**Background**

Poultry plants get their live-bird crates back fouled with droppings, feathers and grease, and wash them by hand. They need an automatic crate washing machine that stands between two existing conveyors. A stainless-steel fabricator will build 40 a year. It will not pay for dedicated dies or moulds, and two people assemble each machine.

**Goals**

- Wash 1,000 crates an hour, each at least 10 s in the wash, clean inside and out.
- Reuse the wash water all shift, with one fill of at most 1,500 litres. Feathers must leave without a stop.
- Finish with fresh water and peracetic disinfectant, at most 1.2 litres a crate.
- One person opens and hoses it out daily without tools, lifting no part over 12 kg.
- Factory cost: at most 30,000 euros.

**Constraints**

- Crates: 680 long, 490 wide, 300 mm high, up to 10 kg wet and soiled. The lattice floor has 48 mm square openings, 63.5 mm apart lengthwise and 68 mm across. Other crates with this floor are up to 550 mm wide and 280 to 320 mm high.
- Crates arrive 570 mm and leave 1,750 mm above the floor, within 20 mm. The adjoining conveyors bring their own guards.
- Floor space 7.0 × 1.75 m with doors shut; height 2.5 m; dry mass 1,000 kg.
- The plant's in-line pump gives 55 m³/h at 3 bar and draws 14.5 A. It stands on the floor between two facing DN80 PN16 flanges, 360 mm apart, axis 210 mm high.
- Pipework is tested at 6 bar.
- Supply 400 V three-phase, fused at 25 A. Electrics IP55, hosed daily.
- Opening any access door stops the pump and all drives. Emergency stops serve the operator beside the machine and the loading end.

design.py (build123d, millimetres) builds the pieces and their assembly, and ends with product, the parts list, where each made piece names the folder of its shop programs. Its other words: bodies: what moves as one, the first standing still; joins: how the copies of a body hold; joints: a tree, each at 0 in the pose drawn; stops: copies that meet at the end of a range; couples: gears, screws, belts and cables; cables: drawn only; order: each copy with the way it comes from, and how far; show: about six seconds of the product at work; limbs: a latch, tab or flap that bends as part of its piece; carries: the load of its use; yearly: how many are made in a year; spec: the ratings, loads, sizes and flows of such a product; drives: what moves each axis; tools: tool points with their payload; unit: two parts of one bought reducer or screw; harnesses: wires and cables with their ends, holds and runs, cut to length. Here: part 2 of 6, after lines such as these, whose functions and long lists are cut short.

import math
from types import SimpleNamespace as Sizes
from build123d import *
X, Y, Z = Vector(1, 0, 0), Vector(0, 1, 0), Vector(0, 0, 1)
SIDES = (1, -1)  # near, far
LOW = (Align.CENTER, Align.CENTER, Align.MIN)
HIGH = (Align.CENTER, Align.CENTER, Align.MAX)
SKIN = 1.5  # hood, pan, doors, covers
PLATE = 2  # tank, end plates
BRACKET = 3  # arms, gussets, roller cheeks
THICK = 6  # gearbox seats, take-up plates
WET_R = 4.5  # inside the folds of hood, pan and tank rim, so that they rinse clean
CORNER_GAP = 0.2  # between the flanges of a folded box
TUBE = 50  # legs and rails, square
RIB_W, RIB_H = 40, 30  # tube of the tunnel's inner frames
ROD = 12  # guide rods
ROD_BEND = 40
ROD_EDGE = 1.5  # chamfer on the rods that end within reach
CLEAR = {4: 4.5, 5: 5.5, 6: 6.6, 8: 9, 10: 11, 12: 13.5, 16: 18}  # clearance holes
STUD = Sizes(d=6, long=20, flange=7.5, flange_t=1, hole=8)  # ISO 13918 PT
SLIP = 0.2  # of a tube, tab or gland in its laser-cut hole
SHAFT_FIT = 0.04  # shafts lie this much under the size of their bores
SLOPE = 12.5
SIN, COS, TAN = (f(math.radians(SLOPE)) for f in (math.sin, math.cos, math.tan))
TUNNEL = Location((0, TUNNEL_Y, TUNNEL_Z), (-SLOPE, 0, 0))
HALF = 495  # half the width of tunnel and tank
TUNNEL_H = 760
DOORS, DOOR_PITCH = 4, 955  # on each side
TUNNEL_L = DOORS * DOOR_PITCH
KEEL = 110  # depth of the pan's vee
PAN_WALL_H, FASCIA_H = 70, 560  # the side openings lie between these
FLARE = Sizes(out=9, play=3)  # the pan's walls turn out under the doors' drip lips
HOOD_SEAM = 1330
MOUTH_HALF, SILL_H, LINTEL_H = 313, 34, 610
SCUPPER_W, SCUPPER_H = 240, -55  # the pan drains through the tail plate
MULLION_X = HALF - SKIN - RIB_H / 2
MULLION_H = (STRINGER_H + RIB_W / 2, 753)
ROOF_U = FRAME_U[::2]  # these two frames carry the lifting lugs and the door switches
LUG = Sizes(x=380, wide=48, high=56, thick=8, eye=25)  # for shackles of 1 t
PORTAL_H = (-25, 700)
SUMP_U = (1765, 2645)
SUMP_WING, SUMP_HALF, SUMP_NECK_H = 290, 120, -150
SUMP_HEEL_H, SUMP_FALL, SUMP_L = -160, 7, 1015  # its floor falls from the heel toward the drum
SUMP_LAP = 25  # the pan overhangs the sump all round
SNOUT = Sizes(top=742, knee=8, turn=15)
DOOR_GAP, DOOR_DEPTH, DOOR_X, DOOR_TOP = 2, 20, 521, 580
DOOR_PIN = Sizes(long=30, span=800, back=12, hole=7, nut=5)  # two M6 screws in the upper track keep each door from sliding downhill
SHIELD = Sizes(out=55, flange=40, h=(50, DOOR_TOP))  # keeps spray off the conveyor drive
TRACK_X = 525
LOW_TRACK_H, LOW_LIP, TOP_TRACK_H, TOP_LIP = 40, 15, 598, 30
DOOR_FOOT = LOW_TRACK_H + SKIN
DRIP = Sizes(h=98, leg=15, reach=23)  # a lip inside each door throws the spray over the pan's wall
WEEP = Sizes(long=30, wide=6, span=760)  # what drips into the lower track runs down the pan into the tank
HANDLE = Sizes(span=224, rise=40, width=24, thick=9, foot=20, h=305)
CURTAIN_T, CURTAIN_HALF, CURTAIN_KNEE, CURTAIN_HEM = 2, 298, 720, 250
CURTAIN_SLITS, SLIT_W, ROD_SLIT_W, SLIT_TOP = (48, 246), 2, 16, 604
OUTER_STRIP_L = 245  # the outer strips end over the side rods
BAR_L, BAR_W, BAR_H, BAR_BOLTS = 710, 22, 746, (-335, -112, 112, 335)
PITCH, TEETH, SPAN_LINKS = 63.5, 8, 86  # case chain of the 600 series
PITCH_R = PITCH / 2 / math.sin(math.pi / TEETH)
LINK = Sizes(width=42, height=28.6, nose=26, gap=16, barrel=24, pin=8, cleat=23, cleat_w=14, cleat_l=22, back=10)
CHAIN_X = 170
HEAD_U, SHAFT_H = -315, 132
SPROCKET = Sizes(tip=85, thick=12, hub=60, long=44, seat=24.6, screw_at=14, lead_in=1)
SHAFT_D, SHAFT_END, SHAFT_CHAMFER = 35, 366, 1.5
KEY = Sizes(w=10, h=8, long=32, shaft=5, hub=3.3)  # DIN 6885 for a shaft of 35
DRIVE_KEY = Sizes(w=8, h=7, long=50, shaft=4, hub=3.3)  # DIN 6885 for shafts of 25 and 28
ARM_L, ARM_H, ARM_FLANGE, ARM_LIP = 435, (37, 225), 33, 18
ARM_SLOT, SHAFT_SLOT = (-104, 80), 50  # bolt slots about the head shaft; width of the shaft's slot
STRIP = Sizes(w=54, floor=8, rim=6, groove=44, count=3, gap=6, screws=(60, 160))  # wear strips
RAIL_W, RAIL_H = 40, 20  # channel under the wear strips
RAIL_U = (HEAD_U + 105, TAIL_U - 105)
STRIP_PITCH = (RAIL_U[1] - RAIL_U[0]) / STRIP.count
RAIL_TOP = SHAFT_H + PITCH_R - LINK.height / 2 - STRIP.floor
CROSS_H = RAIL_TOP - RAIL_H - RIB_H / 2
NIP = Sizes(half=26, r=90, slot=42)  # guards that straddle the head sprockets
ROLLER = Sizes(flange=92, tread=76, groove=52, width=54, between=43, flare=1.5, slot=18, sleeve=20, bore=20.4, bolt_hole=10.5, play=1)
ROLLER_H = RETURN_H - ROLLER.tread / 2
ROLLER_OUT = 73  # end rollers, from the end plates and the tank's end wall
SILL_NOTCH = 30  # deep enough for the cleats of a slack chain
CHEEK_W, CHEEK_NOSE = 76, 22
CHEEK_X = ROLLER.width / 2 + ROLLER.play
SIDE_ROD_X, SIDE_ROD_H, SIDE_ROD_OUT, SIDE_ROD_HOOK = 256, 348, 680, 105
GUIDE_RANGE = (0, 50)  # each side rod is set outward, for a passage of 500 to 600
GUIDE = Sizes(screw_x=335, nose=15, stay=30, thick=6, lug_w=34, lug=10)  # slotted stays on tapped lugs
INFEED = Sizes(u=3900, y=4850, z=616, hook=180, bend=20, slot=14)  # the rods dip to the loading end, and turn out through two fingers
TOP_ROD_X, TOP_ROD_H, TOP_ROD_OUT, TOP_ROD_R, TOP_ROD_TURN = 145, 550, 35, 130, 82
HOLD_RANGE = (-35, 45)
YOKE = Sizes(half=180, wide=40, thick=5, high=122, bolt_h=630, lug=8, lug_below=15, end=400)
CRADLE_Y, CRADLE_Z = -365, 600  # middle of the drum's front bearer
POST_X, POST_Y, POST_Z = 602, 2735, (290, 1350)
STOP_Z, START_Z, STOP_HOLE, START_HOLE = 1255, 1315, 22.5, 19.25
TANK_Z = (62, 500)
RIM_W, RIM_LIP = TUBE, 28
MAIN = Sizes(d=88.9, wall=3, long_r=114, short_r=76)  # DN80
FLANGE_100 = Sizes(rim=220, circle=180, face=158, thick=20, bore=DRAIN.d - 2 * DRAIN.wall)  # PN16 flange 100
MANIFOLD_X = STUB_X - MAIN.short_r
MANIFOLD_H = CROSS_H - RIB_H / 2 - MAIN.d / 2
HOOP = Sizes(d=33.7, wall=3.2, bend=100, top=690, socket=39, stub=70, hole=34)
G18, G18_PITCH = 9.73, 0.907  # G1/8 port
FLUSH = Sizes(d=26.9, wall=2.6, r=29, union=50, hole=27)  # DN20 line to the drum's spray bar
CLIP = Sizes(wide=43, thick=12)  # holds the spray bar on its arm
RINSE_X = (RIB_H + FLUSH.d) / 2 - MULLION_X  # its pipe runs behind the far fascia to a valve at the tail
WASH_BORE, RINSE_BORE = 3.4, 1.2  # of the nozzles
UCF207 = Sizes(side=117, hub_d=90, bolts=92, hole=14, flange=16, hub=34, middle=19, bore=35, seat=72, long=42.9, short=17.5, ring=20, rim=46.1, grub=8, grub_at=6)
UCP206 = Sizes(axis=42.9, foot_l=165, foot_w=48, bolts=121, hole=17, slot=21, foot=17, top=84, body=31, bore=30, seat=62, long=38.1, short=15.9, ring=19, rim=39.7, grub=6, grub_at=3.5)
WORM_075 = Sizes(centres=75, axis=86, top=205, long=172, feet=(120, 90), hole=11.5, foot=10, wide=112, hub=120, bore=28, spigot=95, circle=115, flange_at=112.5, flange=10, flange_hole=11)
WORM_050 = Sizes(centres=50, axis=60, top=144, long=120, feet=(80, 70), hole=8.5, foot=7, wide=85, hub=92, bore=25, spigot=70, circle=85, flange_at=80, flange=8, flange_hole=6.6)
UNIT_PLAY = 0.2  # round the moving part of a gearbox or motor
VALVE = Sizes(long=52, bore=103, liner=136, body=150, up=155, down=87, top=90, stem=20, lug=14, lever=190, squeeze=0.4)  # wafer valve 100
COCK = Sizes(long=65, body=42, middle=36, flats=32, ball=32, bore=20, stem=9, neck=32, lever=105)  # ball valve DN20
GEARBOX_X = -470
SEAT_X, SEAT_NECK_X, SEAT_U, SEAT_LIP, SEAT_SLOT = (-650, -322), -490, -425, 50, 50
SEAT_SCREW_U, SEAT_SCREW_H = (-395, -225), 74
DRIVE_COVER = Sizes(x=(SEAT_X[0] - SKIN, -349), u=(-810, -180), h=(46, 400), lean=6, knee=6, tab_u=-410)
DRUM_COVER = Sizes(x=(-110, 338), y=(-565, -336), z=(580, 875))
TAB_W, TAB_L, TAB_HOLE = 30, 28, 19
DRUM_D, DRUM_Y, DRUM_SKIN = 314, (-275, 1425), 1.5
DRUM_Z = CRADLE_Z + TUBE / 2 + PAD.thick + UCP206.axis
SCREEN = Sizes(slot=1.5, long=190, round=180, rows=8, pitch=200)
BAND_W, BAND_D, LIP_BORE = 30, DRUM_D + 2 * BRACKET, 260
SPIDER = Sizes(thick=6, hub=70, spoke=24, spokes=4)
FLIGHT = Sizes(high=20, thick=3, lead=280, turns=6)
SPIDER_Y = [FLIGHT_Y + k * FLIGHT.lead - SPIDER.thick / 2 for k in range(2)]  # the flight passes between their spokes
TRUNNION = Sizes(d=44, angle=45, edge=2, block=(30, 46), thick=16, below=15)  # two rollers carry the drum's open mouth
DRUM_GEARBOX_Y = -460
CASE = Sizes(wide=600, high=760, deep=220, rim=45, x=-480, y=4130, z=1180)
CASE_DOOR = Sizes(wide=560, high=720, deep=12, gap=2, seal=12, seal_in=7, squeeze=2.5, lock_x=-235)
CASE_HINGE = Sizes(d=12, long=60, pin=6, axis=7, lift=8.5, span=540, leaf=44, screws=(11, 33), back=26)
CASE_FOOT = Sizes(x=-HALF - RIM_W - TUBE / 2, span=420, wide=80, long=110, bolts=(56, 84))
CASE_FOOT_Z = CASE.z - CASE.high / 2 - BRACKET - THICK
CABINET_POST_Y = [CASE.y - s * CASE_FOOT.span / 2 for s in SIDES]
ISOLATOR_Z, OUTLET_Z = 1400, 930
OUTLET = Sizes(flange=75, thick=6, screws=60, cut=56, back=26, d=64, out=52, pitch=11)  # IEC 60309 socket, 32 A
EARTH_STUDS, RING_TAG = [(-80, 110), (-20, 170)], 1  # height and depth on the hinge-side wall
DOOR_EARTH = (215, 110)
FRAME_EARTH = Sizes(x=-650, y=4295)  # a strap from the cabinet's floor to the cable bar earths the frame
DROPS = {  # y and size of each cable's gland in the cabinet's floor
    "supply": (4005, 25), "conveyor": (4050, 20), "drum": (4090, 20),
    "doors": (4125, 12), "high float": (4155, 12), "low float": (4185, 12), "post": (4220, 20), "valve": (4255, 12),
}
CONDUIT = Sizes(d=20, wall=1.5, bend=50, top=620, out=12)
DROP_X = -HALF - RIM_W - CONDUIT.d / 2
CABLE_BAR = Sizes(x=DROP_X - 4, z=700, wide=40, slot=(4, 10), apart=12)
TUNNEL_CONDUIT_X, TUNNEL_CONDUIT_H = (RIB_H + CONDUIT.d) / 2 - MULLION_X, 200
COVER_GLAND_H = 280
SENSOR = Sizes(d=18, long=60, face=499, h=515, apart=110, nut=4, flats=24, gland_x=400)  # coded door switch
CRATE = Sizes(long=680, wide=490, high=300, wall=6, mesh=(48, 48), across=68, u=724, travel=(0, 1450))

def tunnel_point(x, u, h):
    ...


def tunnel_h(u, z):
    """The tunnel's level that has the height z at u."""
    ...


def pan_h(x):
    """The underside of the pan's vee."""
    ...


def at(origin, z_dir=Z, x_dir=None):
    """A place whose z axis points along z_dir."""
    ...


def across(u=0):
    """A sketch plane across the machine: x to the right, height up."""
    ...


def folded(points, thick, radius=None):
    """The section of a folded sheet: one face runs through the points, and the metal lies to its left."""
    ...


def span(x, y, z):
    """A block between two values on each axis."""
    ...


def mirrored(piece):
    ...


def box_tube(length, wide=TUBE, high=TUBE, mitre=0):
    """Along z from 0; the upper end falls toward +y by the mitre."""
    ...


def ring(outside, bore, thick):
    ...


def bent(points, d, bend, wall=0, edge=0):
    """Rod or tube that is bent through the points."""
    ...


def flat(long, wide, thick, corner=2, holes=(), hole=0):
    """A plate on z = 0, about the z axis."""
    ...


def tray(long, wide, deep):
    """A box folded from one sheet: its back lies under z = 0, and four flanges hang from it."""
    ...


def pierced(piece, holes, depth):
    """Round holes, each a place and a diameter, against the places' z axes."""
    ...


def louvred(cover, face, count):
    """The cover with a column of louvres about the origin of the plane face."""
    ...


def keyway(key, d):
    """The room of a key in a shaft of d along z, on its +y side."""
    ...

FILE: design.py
def make_pipe_clip():
    """Astride a pipe along z, with its feet toward -y."""
    with BuildPart() as clip:
        with BuildSketch():
            for wide, mode in ((CLIP.wide, Mode.ADD), (FLUSH.hole, Mode.SUBTRACT)):
                Circle(wide / 2, mode=mode)
                Rectangle(wide, CLIP.wide, align=(Align.CENTER, Align.MAX), mode=mode)
        extrude(amount=CLIP.thick / 2, both=True)
        split(bisect_by=Plane.ZX.offset(-FLUSH.d / 2))
    return clip.part


def make_pipe_union():
    with BuildPart() as union:
        Cylinder(FLUSH.d / 2 + 3, FLUSH.union, align=LOW)
        with BuildSketch(Plane.XY.offset(FLUSH.union / 2)):
            RegularPolygon(20.5, 8, major_radius=False, rotation=22.5)
        extrude(amount=10, both=True)
        Hole(FLUSH.d / 2 - FLUSH.wall)
    return union.part


def make_flush_valve():
    """The pipe's axis is y, the stem points up."""
    c = COCK
    with BuildPart() as body:
        with BuildSketch(across()):
            Circle(c.body / 2)
        extrude(amount=c.middle / 2, both=True)
        chamfer(body.edges().filter_by(GeomType.CIRCLE), 2)
        with BuildSketch(across()):
            RegularPolygon(c.flats / 2, 6, major_radius=False)
        extrude(amount=c.long / 2 - 6, both=True)
        with BuildSketch(across()):
            Circle(FLUSH.d / 2)
        extrude(amount=c.long / 2, both=True)
        Cylinder(c.stem, c.neck, align=LOW)
        with Locations((0, 0, c.neck)):
            Cylinder(c.body / 2, 4, align=HIGH)
            with Locations((13, 12), (-12, -13)):  # the lever's stops
                Cylinder(2, 6, align=LOW)
        Sphere(c.ball / 2 + 0.1, mode=Mode.SUBTRACT)
        Cylinder(c.stem / 2 + 0.05, c.neck, align=LOW, mode=Mode.SUBTRACT)
        with Locations(at((0, 0, 0), Y)):
            Cylinder(c.bore / 2, c.long, mode=Mode.SUBTRACT)
    return body.part


COCK_SQUARE, COCK_THREAD = 6.2, 8


def make_flush_valve_ball():
    """With its stem; the bore lies across the pipe."""
    with BuildPart() as ball:
        Sphere(COCK.ball / 2, rotation=(0, 0, 90))
        Cylinder(COCK.stem / 2, COCK.neck + UNIT_PLAY, align=LOW)
        with Locations((0, 0, COCK.neck)):
            Box(COCK_SQUARE, COCK_SQUARE, BRACKET, align=LOW)
            Cylinder(3, BRACKET + COCK_THREAD, align=LOW)
        with Locations(at((0, 0, 0), X)):
            Cylinder(COCK.bore / 2, COCK.ball, mode=Mode.SUBTRACT)
    return ball.part


def make_flush_valve_lever():
    """It points to +x while the valve is shut."""
    with BuildPart() as lever:
        with BuildSketch(Plane.XY.offset(COCK.neck + UNIT_PLAY)):
            SlotCenterPoint((COCK.lever / 2, 0), (0, 0), 20)
            Rectangle(COCK_SQUARE, COCK_SQUARE, mode=Mode.SUBTRACT)
        extrude(amount=BRACKET)
    return lever.part


NOZZLE_THREAD = 7


def fan_nozzle(bore):
    with BuildPart() as nozzle:
        with BuildSketch():
            RegularPolygon(6.5, 6, major_radius=False)
        extrude(amount=8)
        Cylinder(5.5, 16, align=LOW)
        Cylinder(G18 / 2, NOZZLE_THREAD, align=HIGH)
        Hole(bore / 2)
        with BuildSketch(Plane.YZ):  # the vee that spreads the fan
            Polygon((0, 12), (2.5, 16), (-2.5, 16), align=None)
        extrude(amount=6, both=True, mode=Mode.SUBTRACT)
    return nozzle.part


def make_wash_nozzle():
    return fan_nozzle(WASH_BORE)


def make_rinse_nozzle():
    return fan_nozzle(RINSE_BORE)


def make_drum_nozzle():
    with BuildPart() as nozzle:
        with BuildSketch(Plane.XZ):
            Polygon((1.5, -NOZZLE_THREAD), (G18 / 2, -NOZZLE_THREAD), (G18 / 2, 0), (13, 0), (13, 10), (19, 12), (19, 30), (12, 35), (8, 40), (7, 52), (1.5, 52), align=None)
        revolve(axis=Axis.Z)
        with Locations((0, 0, 21)):  # grips on the ball's cap nut
            with PolarLocations(19, 6):
                Box(4, 4, 16)
    return nozzle.part


def make_drain_valve_body():
    """The pipe's axis is x, the stem points up."""
    with BuildPart() as body:
        with BuildSketch(Plane.YZ):
            Circle(VALVE.body / 2)
        extrude(amount=VALVE.long / 2 - 2, both=True)
        with BuildSketch(Plane.YZ):  # four lugs on the flange's bolt circle
            for angle in (67.5, 112.5, 247.5, 292.5):
                with Locations(Rot(0, 0, angle) * Pos(FLANGE_100.circle / 2, 0)):
                    with Locations((-12, 0)):
                        SlotCenterToCenter(24, 32)
                    Circle(CLEAR[16] / 2, mode=Mode.SUBTRACT)
        extrude(amount=VALVE.lug / 2, both=True)
        Cylinder(19, VALVE.up, align=LOW)
        Cylinder(15, VALVE.down, align=HIGH)
        with Locations((0, 0, VALVE.up)):
            Cylinder(VALVE.top / 2, 12, align=HIGH)
            with Locations((-19, -32), (32, 19)):  # the lever's stops on the notch plate
                Cylinder(4, 12, align=LOW)
        with Locations(at((0, 0, 0), X)):
            Cylinder(VALVE.liner / 2, VALVE.long, mode=Mode.SUBTRACT)
        with Locations((0, 0, 6 - VALVE.down)):
            Cylinder(VALVE.stem / 2 + 0.1, VALVE.up + VALVE.down, align=LOW, mode=Mode.SUBTRACT)
    return body.part


def make_drain_valve_liner():
    with BuildPart() as liner:
        with BuildSketch(Plane.YZ):
            Circle(VALVE.liner / 2)
            Circle(VALVE.bore / 2 + 0.1, mode=Mode.SUBTRACT)
        extrude(amount=VALVE.long / 2, both=True)
        Cylinder(VALVE.stem / 2 + 0.1, VALVE.body, mode=Mode.SUBTRACT)
    return liner.part


def make_drain_valve_disc():
    with BuildPart() as disc:
        with BuildSketch():
            Polygon((-5, 0), (5, 0), (1.5, VALVE.bore / 2), (-1.5, VALVE.bore / 2), align=None)
        revolve(axis=Axis.X)
        with Locations((0, 0, 7 - VALVE.down)):
            Cylinder(VALVE.stem / 2, VALVE.up + VALVE.down - 7, align=LOW)
        with Locations((0, 0, VALVE.up)):
            Box(14, 14, 18, align=LOW)
    return disc.part


def make_drain_valve_lever():
    """It points to -y while the valve is shut."""
    with BuildPart() as lever:
        with BuildSketch(Plane.XY.offset(VALVE.up)):
            Circle(20)
            Polygon((-15, 0), (-15, -60), (-10, -VALVE.lever), (10, -VALVE.lever), (15, -60), (15, 0), align=None)
            Rectangle(14, 14, mode=Mode.SUBTRACT)
        extrude(amount=14)
        with BuildSketch(Plane.YZ):  # the trigger that lifts the catch
            with Locations((0, VALVE.up)):
                Polygon((-50, 1), (-66, 1), (-80, -10), (-170, -20), (-170, -26), (-70, -18), (-50, -10), align=None)
        extrude(amount=7, both=True)
    return lever.part


# ---- Tunnel
def hood(start, end, frame):
    """Over the frame, two lifting lugs and four cables pass through the roof."""
    with BuildPart() as sheet:
        with BuildSketch(across()):
            add(folded([(HALF, FASCIA_H), (HALF, TUNNEL_H), (-HALF, TUNNEL_H), (-HALF, FASCIA_H)], SKIN, WET_R))
        extrude(amount=end - start, dir=Y)
        with BuildSketch(Plane((0, frame - start, TUNNEL_H))):
            with GridLocations(2 * LUG.x, 0, 2, 1):
                Rectangle(LUG.wide + SLIP, LUG.thick + SLIP)
            with GridLocations(2 * SENSOR.gland_x, SENSOR.apart, 2, 2):
                Circle((12 + SLIP) / 2)
        extrude(amount=-SKIN, mode=Mode.SUBTRACT)
    return sheet.part


def make_front_hood():
    return hood(0, HOOD_SEAM, ROOF_U[0])


def make_rear_hood():
    return hood(HOOD_SEAM, TUNNEL_L, ROOF_U[1])


def make_lifting_lug():
    with BuildPart() as lug:
        with BuildSketch():
            with Locations((0, LUG.high - LUG.wide / 2)):
                Rectangle(LUG.wide, LUG.high - LUG.wide / 2, align=(Align.CENTER, Align.MAX))
                Circle(LUG.wide / 2)
                Circle(LUG.eye / 2, mode=Mode.SUBTRACT)
        extrude(amount=LUG.thick / 2, both=True)
    return lug.part


def pan(length):
    wall = [(HALF, 0), (HALF, PAN_WALL_H - FLARE.out), (HALF + FLARE.out, PAN_WALL_H)]
    with BuildPart() as sheet:
        with BuildSketch(across()):
            add(folded([*[(-x, h) for x, h in reversed(wall)], (0, -KEEL), *wall], SKIN, WET_R))
        extrude(amount=length, dir=Y)
    return sheet.part


def make_front_pan():
    return pan(SUMP_U[0])


def make_rear_pan():
    half = SUMP_WING - SUMP_LAP
    with BuildPart() as sheet:
        add(pan(TUNNEL_L - SUMP_U[0]))
        with BuildSketch(across(SUMP_LAP)):  # the opening over the sump, square to the sheet
            Polygon((0, -KEEL), (half, pan_h(half)), (half + pan_h(half) * KEEL / HALF, 0), (0, 0), align=None)
            mirror(about=Plane.YZ)
        extrude(amount=SUMP_U[1] - SUMP_U[0] - 2 * SUMP_LAP, dir=Y, mode=Mode.SUBTRACT)
    return sheet.part


def end_wall():
    """It lies flat: y is the tunnel's height."""
    with BuildPart() as plate:
        with BuildSketch() as blank:
            Polygon((-HALF, 0), (0, -KEEL), (HALF, 0), (HALF, TUNNEL_H), (-HALF, TUNNEL_H), align=None)
            fillet(blank.vertices(), 2 * SKIN)
            with Locations((0, (SILL_H + LINTEL_H) / 2)):
                Rectangle(2 * MOUTH_HALF, LINTEL_H - SILL_H, mode=Mode.SUBTRACT)
            with Locations(*[(s * CHAIN_X, SILL_H) for s in SIDES]):  # the returning cleats pass here
                RectangleRounded(LINK.width + 8, 2 * SILL_NOTCH, 3, mode=Mode.SUBTRACT)
            with Locations(*[(x, BAR_H) for x in BAR_BOLTS]):
                Circle(CLEAR[6] / 2, mode=Mode.SUBTRACT)
            with Locations((TUNNEL_CONDUIT_X, TUNNEL_CONDUIT_H)):
                Circle((CONDUIT.d + SLIP) / 2, mode=Mode.SUBTRACT)
        extrude(amount=PLATE)
    return plate.part


def head_panel(x, h):
    """The head's wall is butt welded from four panels round the mouth."""
    with BuildPart() as panel:
        add(end_wall())
        add(span(x, h, (0, PLATE)), mode=Mode.INTERSECT)
    return panel.part


def make_head_sill():
    return head_panel((-HALF, HALF), (-KEEL, SILL_H))


def make_near_head_cheek():
    return head_panel((MOUTH_HALF, HALF), (SILL_H, TUNNEL_H))


def make_far_head_cheek():
    return head_panel((-HALF, -MOUTH_HALF), (SILL_H, TUNNEL_H))


def make_head_lintel():
    return head_panel((-MOUTH_HALF, MOUTH_HALF), (LINTEL_H, TUNNEL_H))


def make_tail_plate():
    with BuildPart() as plate:
        add(end_wall())
        with BuildSketch():
            with Locations((MANIFOLD_X, MANIFOLD_H)):
                Circle((MAIN.d + SLIP) / 2)
            with Locations((RINSE_X, HOOP.top)):
                Circle((FLUSH.d + SLIP) / 2)
            with Locations((0, SCUPPER_H)):
                Rectangle(SCUPPER_W, KEEL, align=(Align.CENTER, Align.MAX))
        extrude(amount=PLATE, mode=Mode.SUBTRACT)
    return plate.part


def make_stringer():
    return box_tube(TUNNEL_L, RIB_H, RIB_W)


def make_mullion():
    return box_tube(MULLION_H[1] - MULLION_H[0], RIB_H, RIB_W)


def make_portal_post():
    return box_tube(PORTAL_H[1] - PORTAL_H[0], RIB_H, RIB_W)


def make_cross_tube():
    return box_tube(2 * MULLION_X - RIB_H, RIB_W, RIB_H)


def make_portal_tube():
    return box_tube(2 * MOUTH_HALF, RIB_W, RIB_H)


SUMP_MOUTH_H = tunnel_h(SUMP_U[0], SNOUT.top)
SUMP = Location((0, SUMP_U[1], SUMP_HEEL_H), (SLOPE + SUMP_FALL, 0, 0))  # in the tunnel: the floor lies on z = 0 and runs from the heel toward -y
SNOUT_ROOT = (SUMP.inverse() * Pos(0, SUMP_U[0], SUMP_MOUTH_H)).position.Y
SNOUT_KNEE = SNOUT_ROOT - SNOUT.knee
SNOUT_WAY = [(SUMP_HALF, SNOUT_KNEE), (SUMP_HALF - (SUMP_L + SNOUT_KNEE) * math.tan(math.radians(SNOUT.turn)), -SUMP_L)]


def make_near_sump_side():
    """A wing under the pan, a wedge down to the floor, and a cheek of the snout, which is turned in to enter the drum."""
    tunnel = SUMP.inverse()
    with BuildPart() as cheek:
        with BuildSketch():
            add(folded([(SUMP_HALF, SNOUT_ROOT), *SNOUT_WAY], SKIN))
        extrude(amount=LIP_BORE)
        split(bisect_by=Plane((TUNNEL * SUMP).inverse() * Pos(0, 0, SNOUT.top)), keep=Keep.BOTTOM)
    with BuildPart() as side:
        with BuildSketch(Plane(tunnel * across(SUMP_U[1]).location)):
            add(folded([(SUMP_WING, pan_h(SUMP_WING)), (SUMP_HALF, SUMP_NECK_H), (SUMP_HALF, -TUNNEL_H)], SKIN))
        extrude(amount=SUMP_U[1] - SUMP_U[0])
        split(bisect_by=Plane.XY)
        split(bisect_by=across(SNOUT_ROOT), keep=Keep.BOTTOM)
        add(cheek.part)
    return side.part


def make_far_sump_side():
    return mirrored(make_near_sump_side())


def make_sump_floor():
    with BuildPart() as floor:
        with BuildSketch():
            Polygon((0, 0), (0, -SUMP_L), *reversed(SNOUT_WAY), (SUMP_HALF, 0), align=None)
            mirror(about=Plane.YZ)
        extrude(amount=SKIN)
    return floor.part


def sump_end(foot):
    """It lies flat: y is the tunnel's height."""
    tip, wall = SUMP_WING + 6, SUMP_HALF + SKIN
    half = [(wall, foot), (wall, SUMP_NECK_H - SKIN), (tip, pan_h(tip) - 0.5), (tip, pan_h(tip))]
    with BuildPart() as plate:
        with BuildSketch():
            Polygon(*half, (0, -KEEL), *[(-x, h) for x, h in reversed(half)], align=None)
        extrude(amount=SKIN)
    return plate.part


def make_sump_front():
    return sump_end(SUMP_MOUTH_H)


def make_sump_back():
    return sump_end(SUMP_HEEL_H - SKIN)


def door_track(lip):
    """An angle along y, about its middle: the web's edge is on x = 0, the lip stands up."""
    with BuildPart() as track:
        with BuildSketch(across()):
            add(folded([(0, 0), (TRACK_X - HALF, 0), (TRACK_X - HALF, lip)], SKIN))
        extrude(amount=TUNNEL_L / 2, both=True)
    return track.part


def make_lower_door_track():
    with BuildPart() as track:
        add(door_track(LOW_LIP))
        with BuildSketch():
            with GridLocations(0, DOOR_PITCH, 1, DOORS):
                with GridLocations(0, WEEP.span, 1, 2):
                    RectangleRounded(2 * WEEP.wide, WEEP.long, 3)
        extrude(amount=SKIN, mode=Mode.SUBTRACT)
    return track.part


def make_upper_door_track():
    pins = [(k + 0.5) * DOOR_PITCH + (t * DOOR_PIN.span - TUNNEL_L) / 2 for k in range(DOORS) for t in SIDES]
    return pierced(door_track(TOP_LIP), [(Pos(DOOR_X - DOOR_PIN.back - HALF, y, SKIN), CLEAR[6]) for y in pins], SKIN)


DOOR_MID = (DOOR_FOOT + DOOR_TOP) / 2
HANDLE_SCREWS = [(s * HANDLE.span / 2, HANDLE.h - DOOR_MID) for s in SIDES]


def make_door():
    with BuildPart() as door:
        add(tray(DOOR_PITCH - DOOR_GAP, DOOR_TOP - DOOR_FOOT, DOOR_DEPTH))
        with Locations(*HANDLE_SCREWS):
            Hole(CLEAR[6] / 2)
        with Locations(*[at((s * DOOR_PIN.span / 2, DOOR_TOP - DOOR_MID, -DOOR_PIN.back), -Y) for s in SIDES]):
            Cylinder(DOOR_PIN.hole / 2, SKIN, align=LOW, mode=Mode.SUBTRACT)
        with BuildSketch(Plane((0, DOOR_FOOT - DOOR_MID, HALF + FLARE.out + FLARE.play - DOOR_X))):  # its side flanges clear the pan's flare
            with GridLocations(DOOR_PITCH - DOOR_GAP, 0, 2, 1):
                Rectangle(2 * SKIN, 2 * (PAN_WALL_H + SKIN + FLARE.play - DOOR_FOOT))
        extrude(amount=-DOOR_DEPTH, mode=Mode.SUBTRACT)
    return door.part


def make_drip_lip():
    """Its leg lies on the door's inner face, z = 0; y is up."""
    with BuildPart() as lip:
        with BuildSketch(Plane.YZ):
            add(folded([(-DRIP.reach, DRIP.reach), (0, 0), (DRIP.leg, 0)], SKIN))
        extrude(amount=(DOOR_PITCH - DOOR_GAP) / 2 - 2 * SKIN, both=True)
    return lip.part


def make_splash_shield():
    with BuildPart() as shield:
        with BuildSketch():
            add(folded([(SHIELD.flange, -PLATE), (0, -PLATE), (0, -SHIELD.out), (DOOR_DEPTH, -SHIELD.out)], SKIN))
        extrude(amount=SHIELD.h[1] - SHIELD.h[0])
    return shield.part


HANDLE_THREAD = 10


def make_door_handle():
    out, inside = (HANDLE.span + HANDLE.foot) / 2, (HANDLE.span - HANDLE.foot) / 2
    with BuildPart() as handle:
        with BuildSketch(Plane.XZ):
            with BuildLine():
                Polyline((-inside, 4), (-inside, 0), (-out, 0), (-out, HANDLE.thick))
                ThreePointArc((-out, HANDLE.thick), (0, HANDLE.rise), (out, HANDLE.thick))
                Polyline((out, HANDLE.thick), (out, 0), (inside, 0), (inside, 4))
                ThreePointArc((inside, 4), (0, HANDLE.rise - HANDLE.thick), (-inside, 4))
            make_face()
        extrude(amount=HANDLE.width / 2, both=True)
        fillet(handle.edges().filter_by(GeomType.CIRCLE).group_by(Axis.Z)[-1], 4)
        with GridLocations(HANDLE.span, 0, 2, 1):
            Cylinder(3, HANDLE_THREAD, align=LOW, mode=Mode.SUBTRACT)
    return handle.part


def make_curtain():
    """Its head lies on the end plate, y = 0; the strips hang plumb."""
    drop = (CURTAIN_KNEE - CURTAIN_HEM) * TAN
    with BuildPart() as curtain:
        with BuildSketch(Plane.YZ):
            add(folded([(0, BAR_H + BAR_W / 2), (0, CURTAIN_KNEE), (drop, CURTAIN_HEM)], CURTAIN_T, 20))
        extrude(amount=BAR_L / 2, both=True)
        with BuildSketch(Plane((0, (CURTAIN_KNEE - SLIT_TOP) * TAN, SLIT_TOP), X, (0, -COS, -SIN))):
            for x, wide in ((TOP_ROD_X, ROD_SLIT_W), *[(x, SLIT_W) for x in CURTAIN_SLITS]):
                with GridLocations(2 * x, 0, 2, 1):
                    Rectangle(wide, SLIT_TOP, align=(Align.CENTER, Align.MAX))
            with Locations(*[(s * BAR_L / 2, -OUTER_STRIP_L) for s in SIDES]):
                Rectangle(BAR_L - 2 * CURTAIN_SLITS[-1], SLIT_TOP, align=(Align.CENTER, Align.MAX))
        extrude(amount=2 * CURTAIN_T, both=True, mode=Mode.SUBTRACT)
        with BuildSketch(across()):
            with GridLocations(BAR_L, 0, 2, 1):
                Rectangle(BAR_L - 2 * CURTAIN_HALF, CURTAIN_KNEE + 8, align=(Align.CENTER, Align.MIN))
            with Locations(*[(x, BAR_H) for x in BAR_BOLTS]):
                Circle(CLEAR[6] / 2)
        extrude(amount=2 * drop, both=True, mode=Mode.SUBTRACT)
    return curtain.part


def make_curtain_bar():
    return flat(BAR_L, BAR_W, BRACKET, 2, [(x, 0) for x in BAR_BOLTS], CLEAR[6])


# ---- Guides
SIDE_ROD_WAY = [(0, TUNNEL_L, 0), (0, -SIDE_ROD_OUT, 0), (SIDE_ROD_HOOK, -SIDE_ROD_OUT, 0)]


def make_near_side_rod():
    return bent(SIDE_ROD_WAY, ROD, ROD_BEND)


def make_far_side_rod():
    with BuildPart() as rod:
        Cylinder(ROD / 2, TUNNEL_L + SIDE_ROD_OUT, align=LOW)
    return rod.part


def make_rod_stay():
    """Its clamp screw stands in the origin; the side rod is welded to its end toward -x."""
    with BuildPart() as stay:
        add(span((SIDE_ROD_X + ROD / 2 - GUIDE.screw_x, GUIDE.nose), (-GUIDE.stay / 2, GUIDE.stay / 2), (0, GUIDE.thick)))
        fillet(stay.edges().filter_by(Axis.Z).group_by(Axis.X)[-1], 8)
        with BuildSketch():
            with Locations((-sum(GUIDE_RANGE) / 2, 0)):
                SlotOverall(GUIDE_RANGE[1] - GUIDE_RANGE[0] + 8, CLEAR[8])
        extrude(amount=GUIDE.thick, mode=Mode.SUBTRACT)
    return stay.part


def make_guide_lug():
    """It stands in from the tunnel's frames, under z = 0; tapped M8 at the origin."""
    with BuildPart() as lug:
        add(span((-GUIDE.nose, MULLION_X - RIB_H / 2 - GUIDE.screw_x), (-GUIDE.lug_w / 2, GUIDE.lug_w / 2), (-GUIDE.lug, 0)))
        Hole(4)
    return lug.part


def infeed_way():
    """It goes on from the side rod; the origin is the knee where it turns outward."""
    knee = Vector(0, INFEED.y, INFEED.z)
    return [*[tunnel_point(0, u, SIDE_ROD_H) - knee for u in (TUNNEL_L, INFEED.u)], Vector(), X * INFEED.hook]


def make_near_infeed_rod():
    return bent(infeed_way(), ROD, INFEED.bend, edge=ROD_EDGE)


def make_far_infeed_rod():
    return mirrored(make_near_infeed_rod())


def top_rod_way():
    turn = math.radians(TOP_ROD_TURN)
    tangent = TOP_ROD_R * math.tan(turn / 2)
    knee, leg = TUNNEL_L / 2 + TOP_ROD_OUT + tangent, tangent + 2 * ROD
    tip = (knee + leg * math.cos(turn), leg * math.sin(turn))
    return [(0, -tip[0], tip[1]), (0, -knee, 0), (0, knee, 0), (0, *tip)]


def make_top_rod():
    """A hold-down skid with both ends turned up."""
    return bent(top_rod_way(), ROD, TOP_ROD_R, edge=ROD_EDGE)


YOKE_H = TOP_ROD_H + ROD / 2
BOW_H = TUNNEL_H - SKIN - RIB_H / 2


def make_hold_down_yoke():
    with BuildPart() as yoke:
        with BuildSketch(across()):
            add(folded([(-YOKE.half, YOKE.high), (-YOKE.half, 0), (YOKE.half, 0), (YOKE.half, YOKE.high)], YOKE.thick, 7))
        extrude(amount=YOKE.wide / 2, both=True)
        with BuildSketch(Plane.YZ):
            with Locations((0, YOKE.bolt_h - YOKE_H - sum(HOLD_RANGE) / 2)):
                SlotOverall(HOLD_RANGE[1] - HOLD_RANGE[0] + 8, CLEAR[8], rotation=90)
        extrude(amount=YOKE.half, both=True, mode=Mode.SUBTRACT)
    return yoke.part


def make_yoke_lug():
    """It hangs from a roof tube; tapped M8 at the origin."""
    with BuildPart() as lug:
        add(span((-YOKE.wide / 2, YOKE.wide / 2), (-YOKE.lug_below, BOW_H - RIB_H / 2 - YOKE.bolt_h), (-YOKE.lug / 2, YOKE.lug / 2)))
        fillet(lug.edges().filter_by(Axis.Z).group_by(Axis.Y)[0], 8)
        Hole(4)
    return lug.part


# ---- Conveyor
def make_near_head_arm():
    """A lipped channel that stands out from the head plate; the shaft slides into its open slot from the free end."""
    out = MOUTH_HALF + ARM_FLANGE
    with BuildPart() as arm:
        with BuildSketch(across(-ARM_L)):
            add(folded([(out, ARM_H[1] - ARM_LIP), (out, ARM_H[1]), (MOUTH_HALF, ARM_H[1]), (MOUTH_HALF, ARM_H[0]), (out, ARM_H[0])], BRACKET, 4))
        extrude(amount=ARM_L - PLATE, dir=Y)
        with BuildSketch(Plane.YZ.offset(MOUTH_HALF)):
            with Locations((HEAD_U + sum(ARM_SLOT) / 2, SHAFT_H)):
                with GridLocations(0, UCF207.bolts, 1, 2):
                    SlotCenterToCenter(ARM_SLOT[1] - ARM_SLOT[0], CLEAR[12])
            with Locations((-ARM_L, SHAFT_H)):
                SlotCenterToCenter(2 * (ARM_L + HEAD_U + SEAT_SLOT / 2), SHAFT_SLOT)
        extrude(amount=BRACKET, mode=Mode.SUBTRACT)
    return arm.part


DRIVE_TAB_X = DRIVE_COVER.x[1] + TAB_HOLE


def make_far_head_arm():
    with BuildPart() as arm:
        add(mirrored(make_near_head_arm()))
        with Locations((DRIVE_TAB_X, DRIVE_COVER.tab_u, ARM_H[1])):
            Cylinder(CLEAR[6] / 2, 2 * BRACKET, mode=Mode.SUBTRACT)
    return arm.part


SEAT_H = SHAFT_H - WORM_075.axis
SEAT_HOLES = [at((SEAT_X[0], u, SEAT_SCREW_H), X) for u in SEAT_SCREW_U]


def make_gearbox_seat():
    """It lies on the far arm's lower flange; the cover screws to its lip."""
    under = SEAT_H - THICK
    with BuildPart() as seat:
        with BuildSketch(across(SEAT_U)):
            add(folded([(SEAT_X[0], under + SEAT_LIP), (SEAT_X[0], under), (SEAT_X[1], under)], THICK, 9))
        extrude(amount=-SEAT_U - PLATE, dir=Y)
        add(span((SEAT_X[0], SEAT_NECK_X), (DRIVE_COVER.u[1], 0), (under, under + SEAT_LIP)), mode=Mode.SUBTRACT)
        with BuildSketch(Plane.XY.offset(under)):
            with Locations((GEARBOX_X, HEAD_U)):
                with GridLocations(*reversed(WORM_075.feet), 2, 2):
                    SlotCenterToCenter(SEAT_SLOT, CLEAR[10], rotation=90)
        extrude(amount=THICK, mode=Mode.SUBTRACT)
        with Locations(*SEAT_HOLES):
            Cylinder(3, THICK, align=LOW, mode=Mode.SUBTRACT)  # tapped M6
    return seat.part


DRIVE_COVER_END = Plane(Location((0, DRIVE_COVER.u[0], sum(DRIVE_COVER.h) / 2), (DRIVE_COVER.lean, 0, 0)))
DRIVE_VENTS = (Plane(DRIVE_COVER_END.location * at((sum(DRIVE_COVER.x) / 2, -DRIVE_COVER.knee, -10), -Y)), 9)


def make_drive_cover():
    """Top, outer wall and floor of a sleeve that slides over the motor; its floor ends at the gearbox seat."""
    (x0, x1), (u0, u1), (h0, h1) = DRIVE_COVER.x, DRIVE_COVER.u, DRIVE_COVER.h
    with BuildPart() as cover:
        with BuildSketch(across(u1)):
            add(folded([(x1 - SKIN, h1), (x0, h1), (x0, h0), (x1 - SKIN, h0)], SKIN))
        extrude(amount=-u0)
        with BuildSketch(DRIVE_COVER_END) as inside:
            with Locations((x1 - SKIN, SKIN + CORNER_GAP - DRIVE_COVER.knee)):
                Rectangle(x1 - x0, -u0, align=(Align.MAX, Align.MIN))
            fillet(inside.vertices().group_by(Axis.Y)[0].sort_by(Axis.X)[-1], SKIN)
        extrude(amount=h1, both=True, mode=Mode.INTERSECT)
        add(span((x0, x1), (SEAT_U - 1, u1), (h0, h0 + 3 * SKIN)), mode=Mode.SUBTRACT)
        with Locations(*[at((x0, u, SEAT_SCREW_H), X) for u in SEAT_SCREW_U]):
            Cylinder(CLEAR[6] / 2, SKIN, align=LOW, mode=Mode.SUBTRACT)
    return cover.part


def drive_cover_angle():
    """The end and the inner wall, which is forked round the shaft's bearing."""
    (x0, x1), (u0, u1), (h0, h1) = DRIVE_COVER.x, DRIVE_COVER.u, DRIVE_COVER.h
    rake = (h1 - h0) / 2 * math.tan(math.radians(DRIVE_COVER.lean))
    with BuildPart() as face:
        with BuildSketch(DRIVE_COVER_END):
            add(folded([(x0, -DRIVE_COVER.knee), (x1, -DRIVE_COVER.knee), (x1, 0)], SKIN))
        extrude(amount=math.hypot((h1 - h0) / 2, rake), both=True)
        with BuildSketch(Plane.YZ.offset(x1)):
            Polygon((u0 + rake, h0), (u1, h0), (u1, h1), (u0 - rake, h1), align=None)
            with Locations((u1, SHAFT_H)):
                SlotCenterToCenter(2 * (u1 - HEAD_U) + SEAT_SLOT, UCF207.hub_d + 6, mode=Mode.SUBTRACT)
        extrude(amount=-SKIN)
    return face.part


def make_drive_cover_face():
    return louvred(drive_cover_angle(), *DRIVE_VENTS)


def make_drive_cover_back():
    (x0, x1), (h0, h1) = DRIVE_COVER.x, DRIVE_COVER.h
    return flat(x1 - x0, h1 - h0, PLATE, 2 * SKIN, [(GEARBOX_X - (x0 + x1) / 2, (h0 + h1) / 2 - COVER_GLAND_H)], 20 + SLIP)


def make_cover_tab():
    """Welded to a cover's wall, x = 0; its foot lies on z = 0."""
    with BuildPart() as tab:
        with BuildSketch(across()):
            add(folded([(0, TAB_L), (0, 0), (TAB_L, 0)], SKIN))
        extrude(amount=TAB_W / 2, both=True)
        with Locations((TAB_HOLE, 0)):
            Hole(STUD.hole / 2)
    return tab.part


def make_tail_shaft():
    with BuildPart() as shaft:
        Cylinder((SHAFT_D - SHAFT_FIT) / 2, 2 * SHAFT_END)
        chamfer(shaft.edges().filter_by(GeomType.CIRCLE), SHAFT_CHAMFER)
        with Locations(*[(0, 0, s * CHAIN_X) for s in SIDES]):
            add(keyway(KEY, SHAFT_D), mode=Mode.SUBTRACT)
    return shaft.part


HEAD_SHOULDER, HEAD_JOURNAL = GEARBOX_X + WORM_075.hub / 2, WORM_075.hub - 2


def make_head_shaft():
    with BuildPart() as shaft:
        with Locations((0, 0, HEAD_SHOULDER)):
            Cylinder((SHAFT_D - SHAFT_FIT) / 2, SHAFT_END - HEAD_SHOULDER, align=LOW)
            Cylinder((WORM_075.bore - SHAFT_FIT) / 2, HEAD_JOURNAL, align=HIGH)  # keyed shaft 28, for the worm box 075
        rims = shaft.edges().filter_by(GeomType.CIRCLE).sort_by(Axis.Z)
        chamfer([rims[0], rims[-1]], SHAFT_CHAMFER)
        with Locations(*[(0, 0, s * CHAIN_X) for s in SIDES]):
            add(keyway(KEY, SHAFT_D), mode=Mode.SUBTRACT)
        with Locations((0, 0, GEARBOX_X)):
            add(keyway(DRIVE_KEY, WORM_075.bore), mode=Mode.SUBTRACT)
    return shaft.part


def make_sprocket():
    with BuildPart() as sprocket:
        with BuildSketch():
            Circle(SPROCKET.tip)
            with PolarLocations(PITCH_R + (SPROCKET.seat - LINK.barrel) / 2, TEETH):  # the barrels bear on the roots
                Circle(SPROCKET.seat / 2, mode=Mode.SUBTRACT)
                Polygon((-4, -11.6), (12, -17.5), (12, 17.5), (-4, 11.6), align=None, mode=Mode.SUBTRACT)  # the flanks open at 20 degrees
            Circle(SPROCKET.hub / 2 + 0.1, mode=Mode.SUBTRACT)
        extrude(amount=SPROCKET.thick / 2, both=True)
    return sprocket.part


HUB_SCREW = at((0, 0, SPROCKET.screw_at), -X)


def make_sprocket_hub():
    with BuildPart() as hub:
        Cylinder(SPROCKET.hub / 2, SPROCKET.long)
        Hole(SHAFT_D / 2)
        chamfer(hub.edges().filter_by(GeomType.CIRCLE).group_by(SortBy.RADIUS)[0], SPROCKET.lead_in)
        Box(KEY.w, SHAFT_D / 2 + KEY.hub, SPROCKET.long, align=(Align.CENTER, Align.MIN, Align.CENTER), mode=Mode.SUBTRACT)
        with Locations(HUB_SCREW):
            Cylinder(4, SPROCKET.hub, align=LOW, mode=Mode.SUBTRACT)  # tapped M8
    return hub.part


def make_sprocket_guard():
    """About the head shaft, y along the tunnel: two cheeks beside the chain, and a back on the end of its rail. The shaft slides into the slots."""
    back, gap = RAIL_U[0] - HEAD_U, LINK.width / 2 + BRACKET
    with BuildPart() as guard:
        with BuildSketch():
            add(folded([(-NIP.half, -2 * NIP.r), (-NIP.half, back - BRACKET), (NIP.half, back - BRACKET), (NIP.half, -2 * NIP.r)], BRACKET))
        extrude(amount=2 * NIP.r, both=True)
        with BuildSketch(Plane.YZ):
            Circle(NIP.r)
            Rectangle(2 * back, 2 * NIP.r, align=(Align.MIN, Align.CENTER))
            with Locations((-NIP.r, 0)):
                SlotCenterToCenter(2 * NIP.r, NIP.slot, mode=Mode.SUBTRACT)
        extrude(amount=2 * NIP.half, both=True, mode=Mode.INTERSECT)
        for s in SIDES:  # the chain passes over and under the back
            add(span((-gap, gap), (0, 2 * back), (s * (RAIL_TOP - SHAFT_H), s * 2 * NIP.r)), mode=Mode.SUBTRACT)
    return guard.part


def chain_places():
    """The middle of each link, in the plane of the loop: the head sprocket turns about the origin, the tail's lies on +x."""
    def wrap(centre, start):
        return [Vector(centre, 0) + Vector(0, PITCH_R).rotate(Axis.Z, start + k * 360 / TEETH) for k in range(TEETH // 2)]
    pins = [*wrap(0, 0), *[Vector(k * PITCH, -PITCH_R) for k in range(SPAN_LINKS)], *wrap(SPAN_LINKS * PITCH, 180), *[Vector(k * PITCH, PITCH_R) for k in range(SPAN_LINKS, 0, -1)]]
    return [Location((p + q) / 2, (0, 0, math.degrees(math.atan2(p.Y - q.Y, p.X - q.X)))) for p, q in zip(pins, pins[1:] + pins[:1])]


def make_chain():
    """Offset links: a barrel in front, a fork behind, and on the back a cleat that takes the crate's lattice."""
    nose, fork, face, play = -PITCH / 2, PITCH / 2, -LINK.cleat_l / 2, 0.5
    with BuildPart() as link:
        with BuildSketch():
            SlotCenterToCenter(PITCH, LINK.height)
        extrude(amount=LINK.width / 2, both=True)
        for s in SIDES:
            add(span((-PITCH, nose + LINK.height / 2 + 1), (-PITCH, PITCH), (s * LINK.nose / 2, s * LINK.width)), mode=Mode.SUBTRACT)
        add(span((fork - LINK.height / 2 - 1, PITCH), (-PITCH, PITCH), (-LINK.nose / 2 - play, LINK.nose / 2 + play)), mode=Mode.SUBTRACT)
        Box(2 * PITCH, PITCH, LINK.gap, mode=Mode.SUBTRACT)
        with BuildSketch():
            with Locations((nose, 0)):
                Circle(LINK.barrel / 2)
            with Locations((0, LINK.back)):
                Rectangle(LINK.cleat_l, LINK.height / 2 - LINK.back, align=(Align.CENTER, Align.MIN))
        extrude(amount=LINK.gap / 2, both=True)
        with BuildSketch():
            Polygon((face, LINK.height / 2), (-face, LINK.height / 2), (face + 5, LINK.cleat), (face, LINK.cleat), align=None)
        extrude(amount=LINK.cleat_w / 2, both=True)
        with Locations((nose, 0)):
            Hole(LINK.pin / 2 + 0.1)
        with Locations((fork, 0)):  # the pin lies a little below the fork's faces
            Hole(LINK.pin / 2)
            Cylinder(LINK.pin / 2, LINK.width - 4)
    return Part(Compound([link.part.solid().moved(place) for place in chain_places()]).wrapped)


STRIP_SCREW_U = [(k + 1) * STRIP_PITCH - back for k in range(STRIP.count) for back in STRIP.screws]
STRIP_HOLES = [(at((0, 0, u), -Y), CLEAR[6]) for u in STRIP_SCREW_U]


def make_chain_rail():
    """A rolled channel along z, its back on y = 0."""
    with BuildPart() as rail:
        with BuildSketch():
            Rectangle(RAIL_W, RAIL_H, align=(Align.CENTER, Align.MIN))
            with Locations((0, BRACKET)):
                Rectangle(RAIL_W - 2 * BRACKET, RAIL_H, align=(Align.CENTER, Align.MIN), mode=Mode.SUBTRACT)
        extrude(amount=RAIL_U[1] - RAIL_U[0])
    return pierced(rail.part, STRIP_HOLES, BRACKET)


def strip_section():
    with BuildSketch() as profile:
        with Locations((0, STRIP.floor / 2)):
            Rectangle(STRIP.w, STRIP.floor + 2 * STRIP.rim)
        Rectangle(RAIL_W + 2 * SLIP, STRIP.rim, align=(Align.CENTER, Align.MAX), mode=Mode.SUBTRACT)
        with Locations((0, STRIP.floor)):
            Rectangle(STRIP.groove, STRIP.rim, align=(Align.CENTER, Align.MIN), mode=Mode.SUBTRACT)
    return profile.sketch


STRIP_SINKS = [Pos(0, STRIP_PITCH - back, STRIP.floor) for back in STRIP.screws]


def make_wear_strip():
    """It straddles the rail and is screwed at its lower end only, so that it can grow."""
    profile = across(STRIP.gap) * strip_section()
    with BuildPart() as strip:
        extrude(profile, amount=STRIP_PITCH - STRIP.gap, dir=Y)
        with Locations(*STRIP_SINKS):
            CounterSinkHole(CLEAR[6] / 2, SUNK_HEAD / 2 + SUNK_BELOW, counter_sink_angle=90)
    return strip.part


SUNK_HEAD, SUNK_BELOW = 13.44, 1  # ISO 10642 M6


def make_return_roller():
    r = ROLLER
    half = [(r.bore / 2, r.width / 2), (r.flange / 2, r.width / 2), (r.flange / 2, r.between / 2 + r.flare), (r.tread / 2, r.between / 2), (r.tread / 2, r.slot / 2), (r.groove / 2, r.slot / 2)]
    with BuildPart() as roller:
        with BuildSketch(Plane.XZ):
            Polygon(*[(x, -z) for x, z in half], *reversed(half), align=None)
        revolve(axis=Axis.Z)
    return roller.part


def make_roller_sleeve():
    return ring(ROLLER.sleeve, ROLLER.bolt_hole, 2 * CHEEK_X)


def roller_plate(reach, wide):
    """The axle's hole lies in the origin, the welded edge at x = reach."""
    with BuildPart() as plate:
        add(span((-CHEEK_NOSE, reach), (-wide / 2, wide / 2), (-BRACKET / 2, BRACKET / 2)))
        fillet(plate.edges().filter_by(Axis.Z).group_by(Axis.X)[0], 12)
        Hole(CLEAR[10] / 2)
    return plate.part


def make_roller_cheek():
    return roller_plate(ROLLER_OUT, CHEEK_W)


def make_roller_hanger():
    return roller_plate(CROSS_H - RIB_H / 2 - ROLLER_H, RIB_W)


def make_crate():
    c = CRATE
    with BuildPart() as crate:
        with BuildSketch():
            RectangleRounded(c.wide, c.long, 25)
        extrude(amount=c.high)
        with BuildSketch(Plane.XY.offset(c.wall)):
            RectangleRounded(c.wide - 2 * c.wall, c.long - 2 * c.wall, 25 - c.wall)
        extrude(amount=c.high - 2 * c.wall, mode=Mode.SUBTRACT)
        for plane, columns in ((Plane.XZ, 8), (Plane.YZ, 12)):  # slatted walls
            with Locations(Location(plane) * Pos(0, c.high / 2)):
                with GridLocations(52, 125, columns, 2):
                    Box(34, 105, 2 * c.long, mode=Mode.SUBTRACT)
        with GridLocations(c.across, PITCH, 6, 10):  # lattice of floor and lid
            Box(*c.mesh, 3 * c.high, mode=Mode.SUBTRACT)
        with Locations((0, 0, c.high)):  # hatch
            Box(3 * c.across + c.mesh[0], 3 * PITCH + c.mesh[1], 2 * c.wall, mode=Mode.SUBTRACT)
    return crate.part


# ---- Drum screen
DRUM_BORE, DRUM_L = DRUM_D - 2 * DRUM_SKIN, DRUM_Y[1] - DRUM_Y[0]

SCREEN_ROWS = [DRUM_L / 2 + (k - (SCREEN.rows - 1) / 2) * SCREEN.pitch for k in range(SCREEN.rows)]


def make_drum_skin():
    """Slotted sheet, rolled; the seam lies on +x."""
    with BuildPart() as skin:
        add(ring(DRUM_D, DRUM_BORE, DRUM_L))
        with Locations(*[(0, 0, z) for z in SCREEN_ROWS]):
            with PolarLocations(DRUM_D / 2, SCREEN.round, 180 / SCREEN.round):
                Box(4 * DRUM_SKIN, SCREEN.slot, SCREEN.long, mode=Mode.SUBTRACT)
    return skin.part


def make_drum_band():
    return ring(BAND_D, DRUM_D, BAND_W)


def make_drum_lip():
    return ring(DRUM_D + BRACKET, LIP_BORE, BRACKET)


def make_drum_roller():
    with BuildPart() as roller:
        Cylinder(TRUNNION.d / 2, ROLLER.width)
        chamfer(roller.edges().filter_by(GeomType.CIRCLE), TRUNNION.edge)
        Hole(ROLLER.bore / 2)
    return roller.part


def make_drum_spider():
    with BuildPart() as spider:
        with BuildSketch():
            Circle(SPIDER.hub / 2)
            with PolarLocations(DRUM_D / 4, SPIDER.spokes, 45):
                Rectangle(DRUM_D / 2, SPIDER.spoke)
            Circle(DRUM_BORE / 2, mode=Mode.INTERSECT)
            Circle(UCP206.bore / 2 + 0.1, mode=Mode.SUBTRACT)
        extrude(amount=SPIDER.thick)
    return spider.part


FLIGHT_R = (DRUM_BORE - FLIGHT.high - SLIP) / 2


def make_drum_flight():
    """Flat bar wound on edge, which screws the feathers out of the open end."""
    with BuildPart() as flight:
        with BuildLine() as path:
            Helix(FLIGHT.lead, FLIGHT.lead * FLIGHT.turns, FLIGHT_R)
        with BuildSketch(Plane(path.line @ 0, X, Y)):
            Rectangle(FLIGHT.high, FLIGHT.thick)
        sweep(path=path.line, is_frenet=True)
    return flight.part


DRUM_SHOULDER, DRUM_JOURNAL, DRUM_SHAFT_END = DRUM_GEARBOX_Y + WORM_050.hub / 2, WORM_050.hub - 2, SPIDER_Y[-1] + 20


def make_drum_shaft():
    """z is the machine's y."""
    with BuildPart() as shaft:
        with Locations((0, 0, DRUM_SHOULDER)):
            Cylinder((UCP206.bore - SHAFT_FIT) / 2, DRUM_SHAFT_END - DRUM_SHOULDER, align=LOW)
            Cylinder((WORM_050.bore - SHAFT_FIT) / 2, DRUM_JOURNAL, align=HIGH)  # keyed shaft 25, for the worm box 050
        rims = shaft.edges().filter_by(GeomType.CIRCLE).sort_by(Axis.Z)
        chamfer([rims[0], rims[-1]], SHAFT_CHAMFER)
        with Locations((0, 0, DRUM_GEARBOX_Y)):
            add(keyway(DRIVE_KEY, WORM_050.bore), mode=Mode.SUBTRACT)
    return shaft.part


DRUM_VENTS = (Plane((DRUM_COVER.x[1], sum(DRUM_COVER.y) / 2, sum(DRUM_COVER.z) / 2 + 5), Y, X), 8)


def drum_cover_walls():
    """Front and ends of a box that drops over the gear motor and straddles the front bearer."""
    (x0, x1), (y0, y1), (z0, z1) = DRUM_COVER.x, DRUM_COVER.y, DRUM_COVER.z
    with BuildPart() as cover:
        with BuildSketch(Plane.XY.offset(z0)):
            add(folded([(x0, y1 - SKIN), (x0, y0), (x1, y0), (x1, y1 - SKIN)], SKIN))
        extrude(amount=z1 - z0 - SKIN)
        fillet(cover.edges().filter_by(Axis.X).group_by(Axis.Z)[-1].group_by(Axis.Y)[-1], SKIN)
        add(span((x0, x1), (CRADLE_Y - TUBE / 2 - 2, y1), (z0, CRADLE_Z + TUBE / 2 + 1)), mode=Mode.SUBTRACT)
    return cover.part


def make_drum_cover():
    return louvred(drum_cover_walls(), *DRUM_VENTS)


def make_drum_cover_top():
    """Top and back; the back is forked over the drum's shaft."""
    (x0, x1), (y0, y1), (z0, z1) = DRUM_COVER.x, DRUM_COVER.y, DRUM_COVER.z
    with BuildPart() as top:
        with BuildSketch(Plane.YZ.offset(x0)):
            add(folded([(y1, z0), (y1, z1), (y0, z1)], SKIN))
        extrude(amount=x1 - x0)
        fillet(top.edges().filter_by(Axis.Z).group_by(Axis.Y)[0], 2 * SKIN)
        with BuildSketch(across(y1)):
            with Locations((0, z0)):
                SlotCenterToCenter(2 * (DRUM_Z - z0), UCP206.bore + 10, rotation=90)
        extrude(amount=SKIN, mode=Mode.SUBTRACT)
    return top.part


# ---- Control cabinet
def make_cabinet_post():
    return box_tube(CASE_FOOT_Z - POST_Z[0])


CASE_FOOT_HOLES = GridLocations(*CASE_FOOT.bolts, 2, 2).locations


def make_cabinet_foot():
    return flat(CASE_FOOT.wide, CASE_FOOT.long, THICK, 8, CASE_FOOT_HOLES, CLEAR[8])


def make_cable_bar():
    """Two slots for each cable's tie."""
    with BuildPart() as bar:
        with BuildSketch():
            Rectangle(CASE_FOOT.span - TUBE, CABLE_BAR.wide)
            with Locations(*[(CASE.y - y, 0) for y, size in DROPS.values()]):
                with GridLocations(CABLE_BAR.apart, 0, 2, 1):
                    RectangleRounded(*CABLE_BAR.slot, 1, mode=Mode.SUBTRACT)
            with Locations((CASE.y - FRAME_EARTH.y, 0)):
                Circle(CLEAR[6] / 2, mode=Mode.SUBTRACT)
        extrude(amount=BRACKET)
    return bar.part


def make_cabinet_stay():
    """A rib on the tank's wall, x = 0, which leads the post's foot down to the floor's edge."""
    knee, high = POST_Z[0] - TANK_Z[0], TANK_Z[1] - TANK_Z[0] - RIM_LIP - PLATE
    with BuildPart() as rib:
        with BuildSketch():
            Polygon((0, 0), (2 * THICK, 0), (RIM_W, knee), (RIM_W, high), (0, high), align=None)
        extrude(amount=THICK / 2, both=True)
    return rib.part


def on_wall(side, z):
    """A place in the middle of a side wall of the cabinet, looking out; side 1 has the hinges."""
    return at((side * CASE.wide / 2, z - CASE.z, CASE.deep / 2), X * side, Z * -side)


OUTLET_HOLES = GridLocations(OUTLET.screws, OUTLET.screws, 2, 2).locations
HINGE_PINS = [at((CASE_DOOR.wide / 2 + CASE_HINGE.axis, s * CASE_HINGE.span / 2, CASE.deep + SKIN + CASE_HINGE.lift), Y) for s in SIDES]
HINGE_WALL = (CASE.wide - CASE_DOOR.wide) / 2 - CASE_HINGE.axis
HINGE_HOLES = [at((HINGE_WALL, CASE_HINGE.back, -z), X) for z in CASE_HINGE.screws]
HINGE_SEATS = [pin * hole for pin in HINGE_PINS for hole in HINGE_HOLES]
EARTH_SEATS = [at((CASE.wide / 2, y, z), X) for y, z in EARTH_STUDS]


def make_cabinet_shell():
    """The back lies on z = 0, y is up. The emergency stop faces the loading end, main switch and pump socket the other way."""
    half, outlet = CASE.wide / 2, on_wall(1, OUTLET_Z)
    with BuildPart() as shell:
        with BuildSketch(across()):
            add(folded([(-half, CASE.deep), (-half, 0), (half, 0), (half, CASE.deep)], SKIN))
        extrude(amount=CASE.high / 2, both=True)
    devices = [(on_wall(-1, STOP_Z), STOP_HOLE), (on_wall(1, ISOLATOR_Z), STOP_HOLE), (outlet, OUTLET.cut)]
    screws = [*[(outlet * hole, CLEAR[5]) for hole in OUTLET_HOLES], *[(seat, CLEAR[6]) for seat in HINGE_SEATS + EARTH_SEATS]]
    return pierced(shell.part, devices + screws, SKIN)


def make_gland_plate():
    """The cabinet's floor; x and y as in the machine, from the middle of the cabinet's back."""
    with BuildPart() as plate:
        with BuildSketch():
            RectangleRounded(CASE.deep, CASE.wide, 0.5, align=(Align.MAX, Align.CENTER))
            for y, size in DROPS.values():
                with Locations((DROP_X - CASE.x, y - CASE.y)):
                    Circle((size + SLIP) / 2, mode=Mode.SUBTRACT)
            with Locations(*[Pos(CASE_FOOT.x - CASE.x, y - CASE.y) * hole for y in CABINET_POST_Y for hole in CASE_FOOT_HOLES]):
                Circle(CLEAR[8] / 2, mode=Mode.SUBTRACT)
            with Locations((FRAME_EARTH.x - CASE.x, FRAME_EARTH.y - CASE.y)):
                Circle(CLEAR[6] / 2, mode=Mode.SUBTRACT)
        extrude(amount=BRACKET)
    return plate.part


def make_cabinet_end():
    return flat(CASE.wide, CASE.deep, SKIN, 0.5)


def border(long, wide, rim, thick, corner):
    with BuildPart() as ring:
        with BuildSketch():
            RectangleRounded(long, wide, corner)
            RectangleRounded(long - 2 * rim, wide - 2 * rim, 5, mode=Mode.SUBTRACT)
        extrude(amount=thick)
    return ring.part


def make_cabinet_front():
    return border(CASE.wide, CASE.high + 2 * SKIN, CASE.rim, SKIN, 1)


def make_cabinet_door():
    with BuildPart() as door:
        add(tray(CASE_DOOR.wide, CASE_DOOR.high, CASE_DOOR.deep))
        with Locations((CASE_DOOR.lock_x, 0)):
            Hole(STOP_HOLE / 2)
        with Locations(DOOR_EARTH):
            Hole(CLEAR[6] / 2)
    return door.part
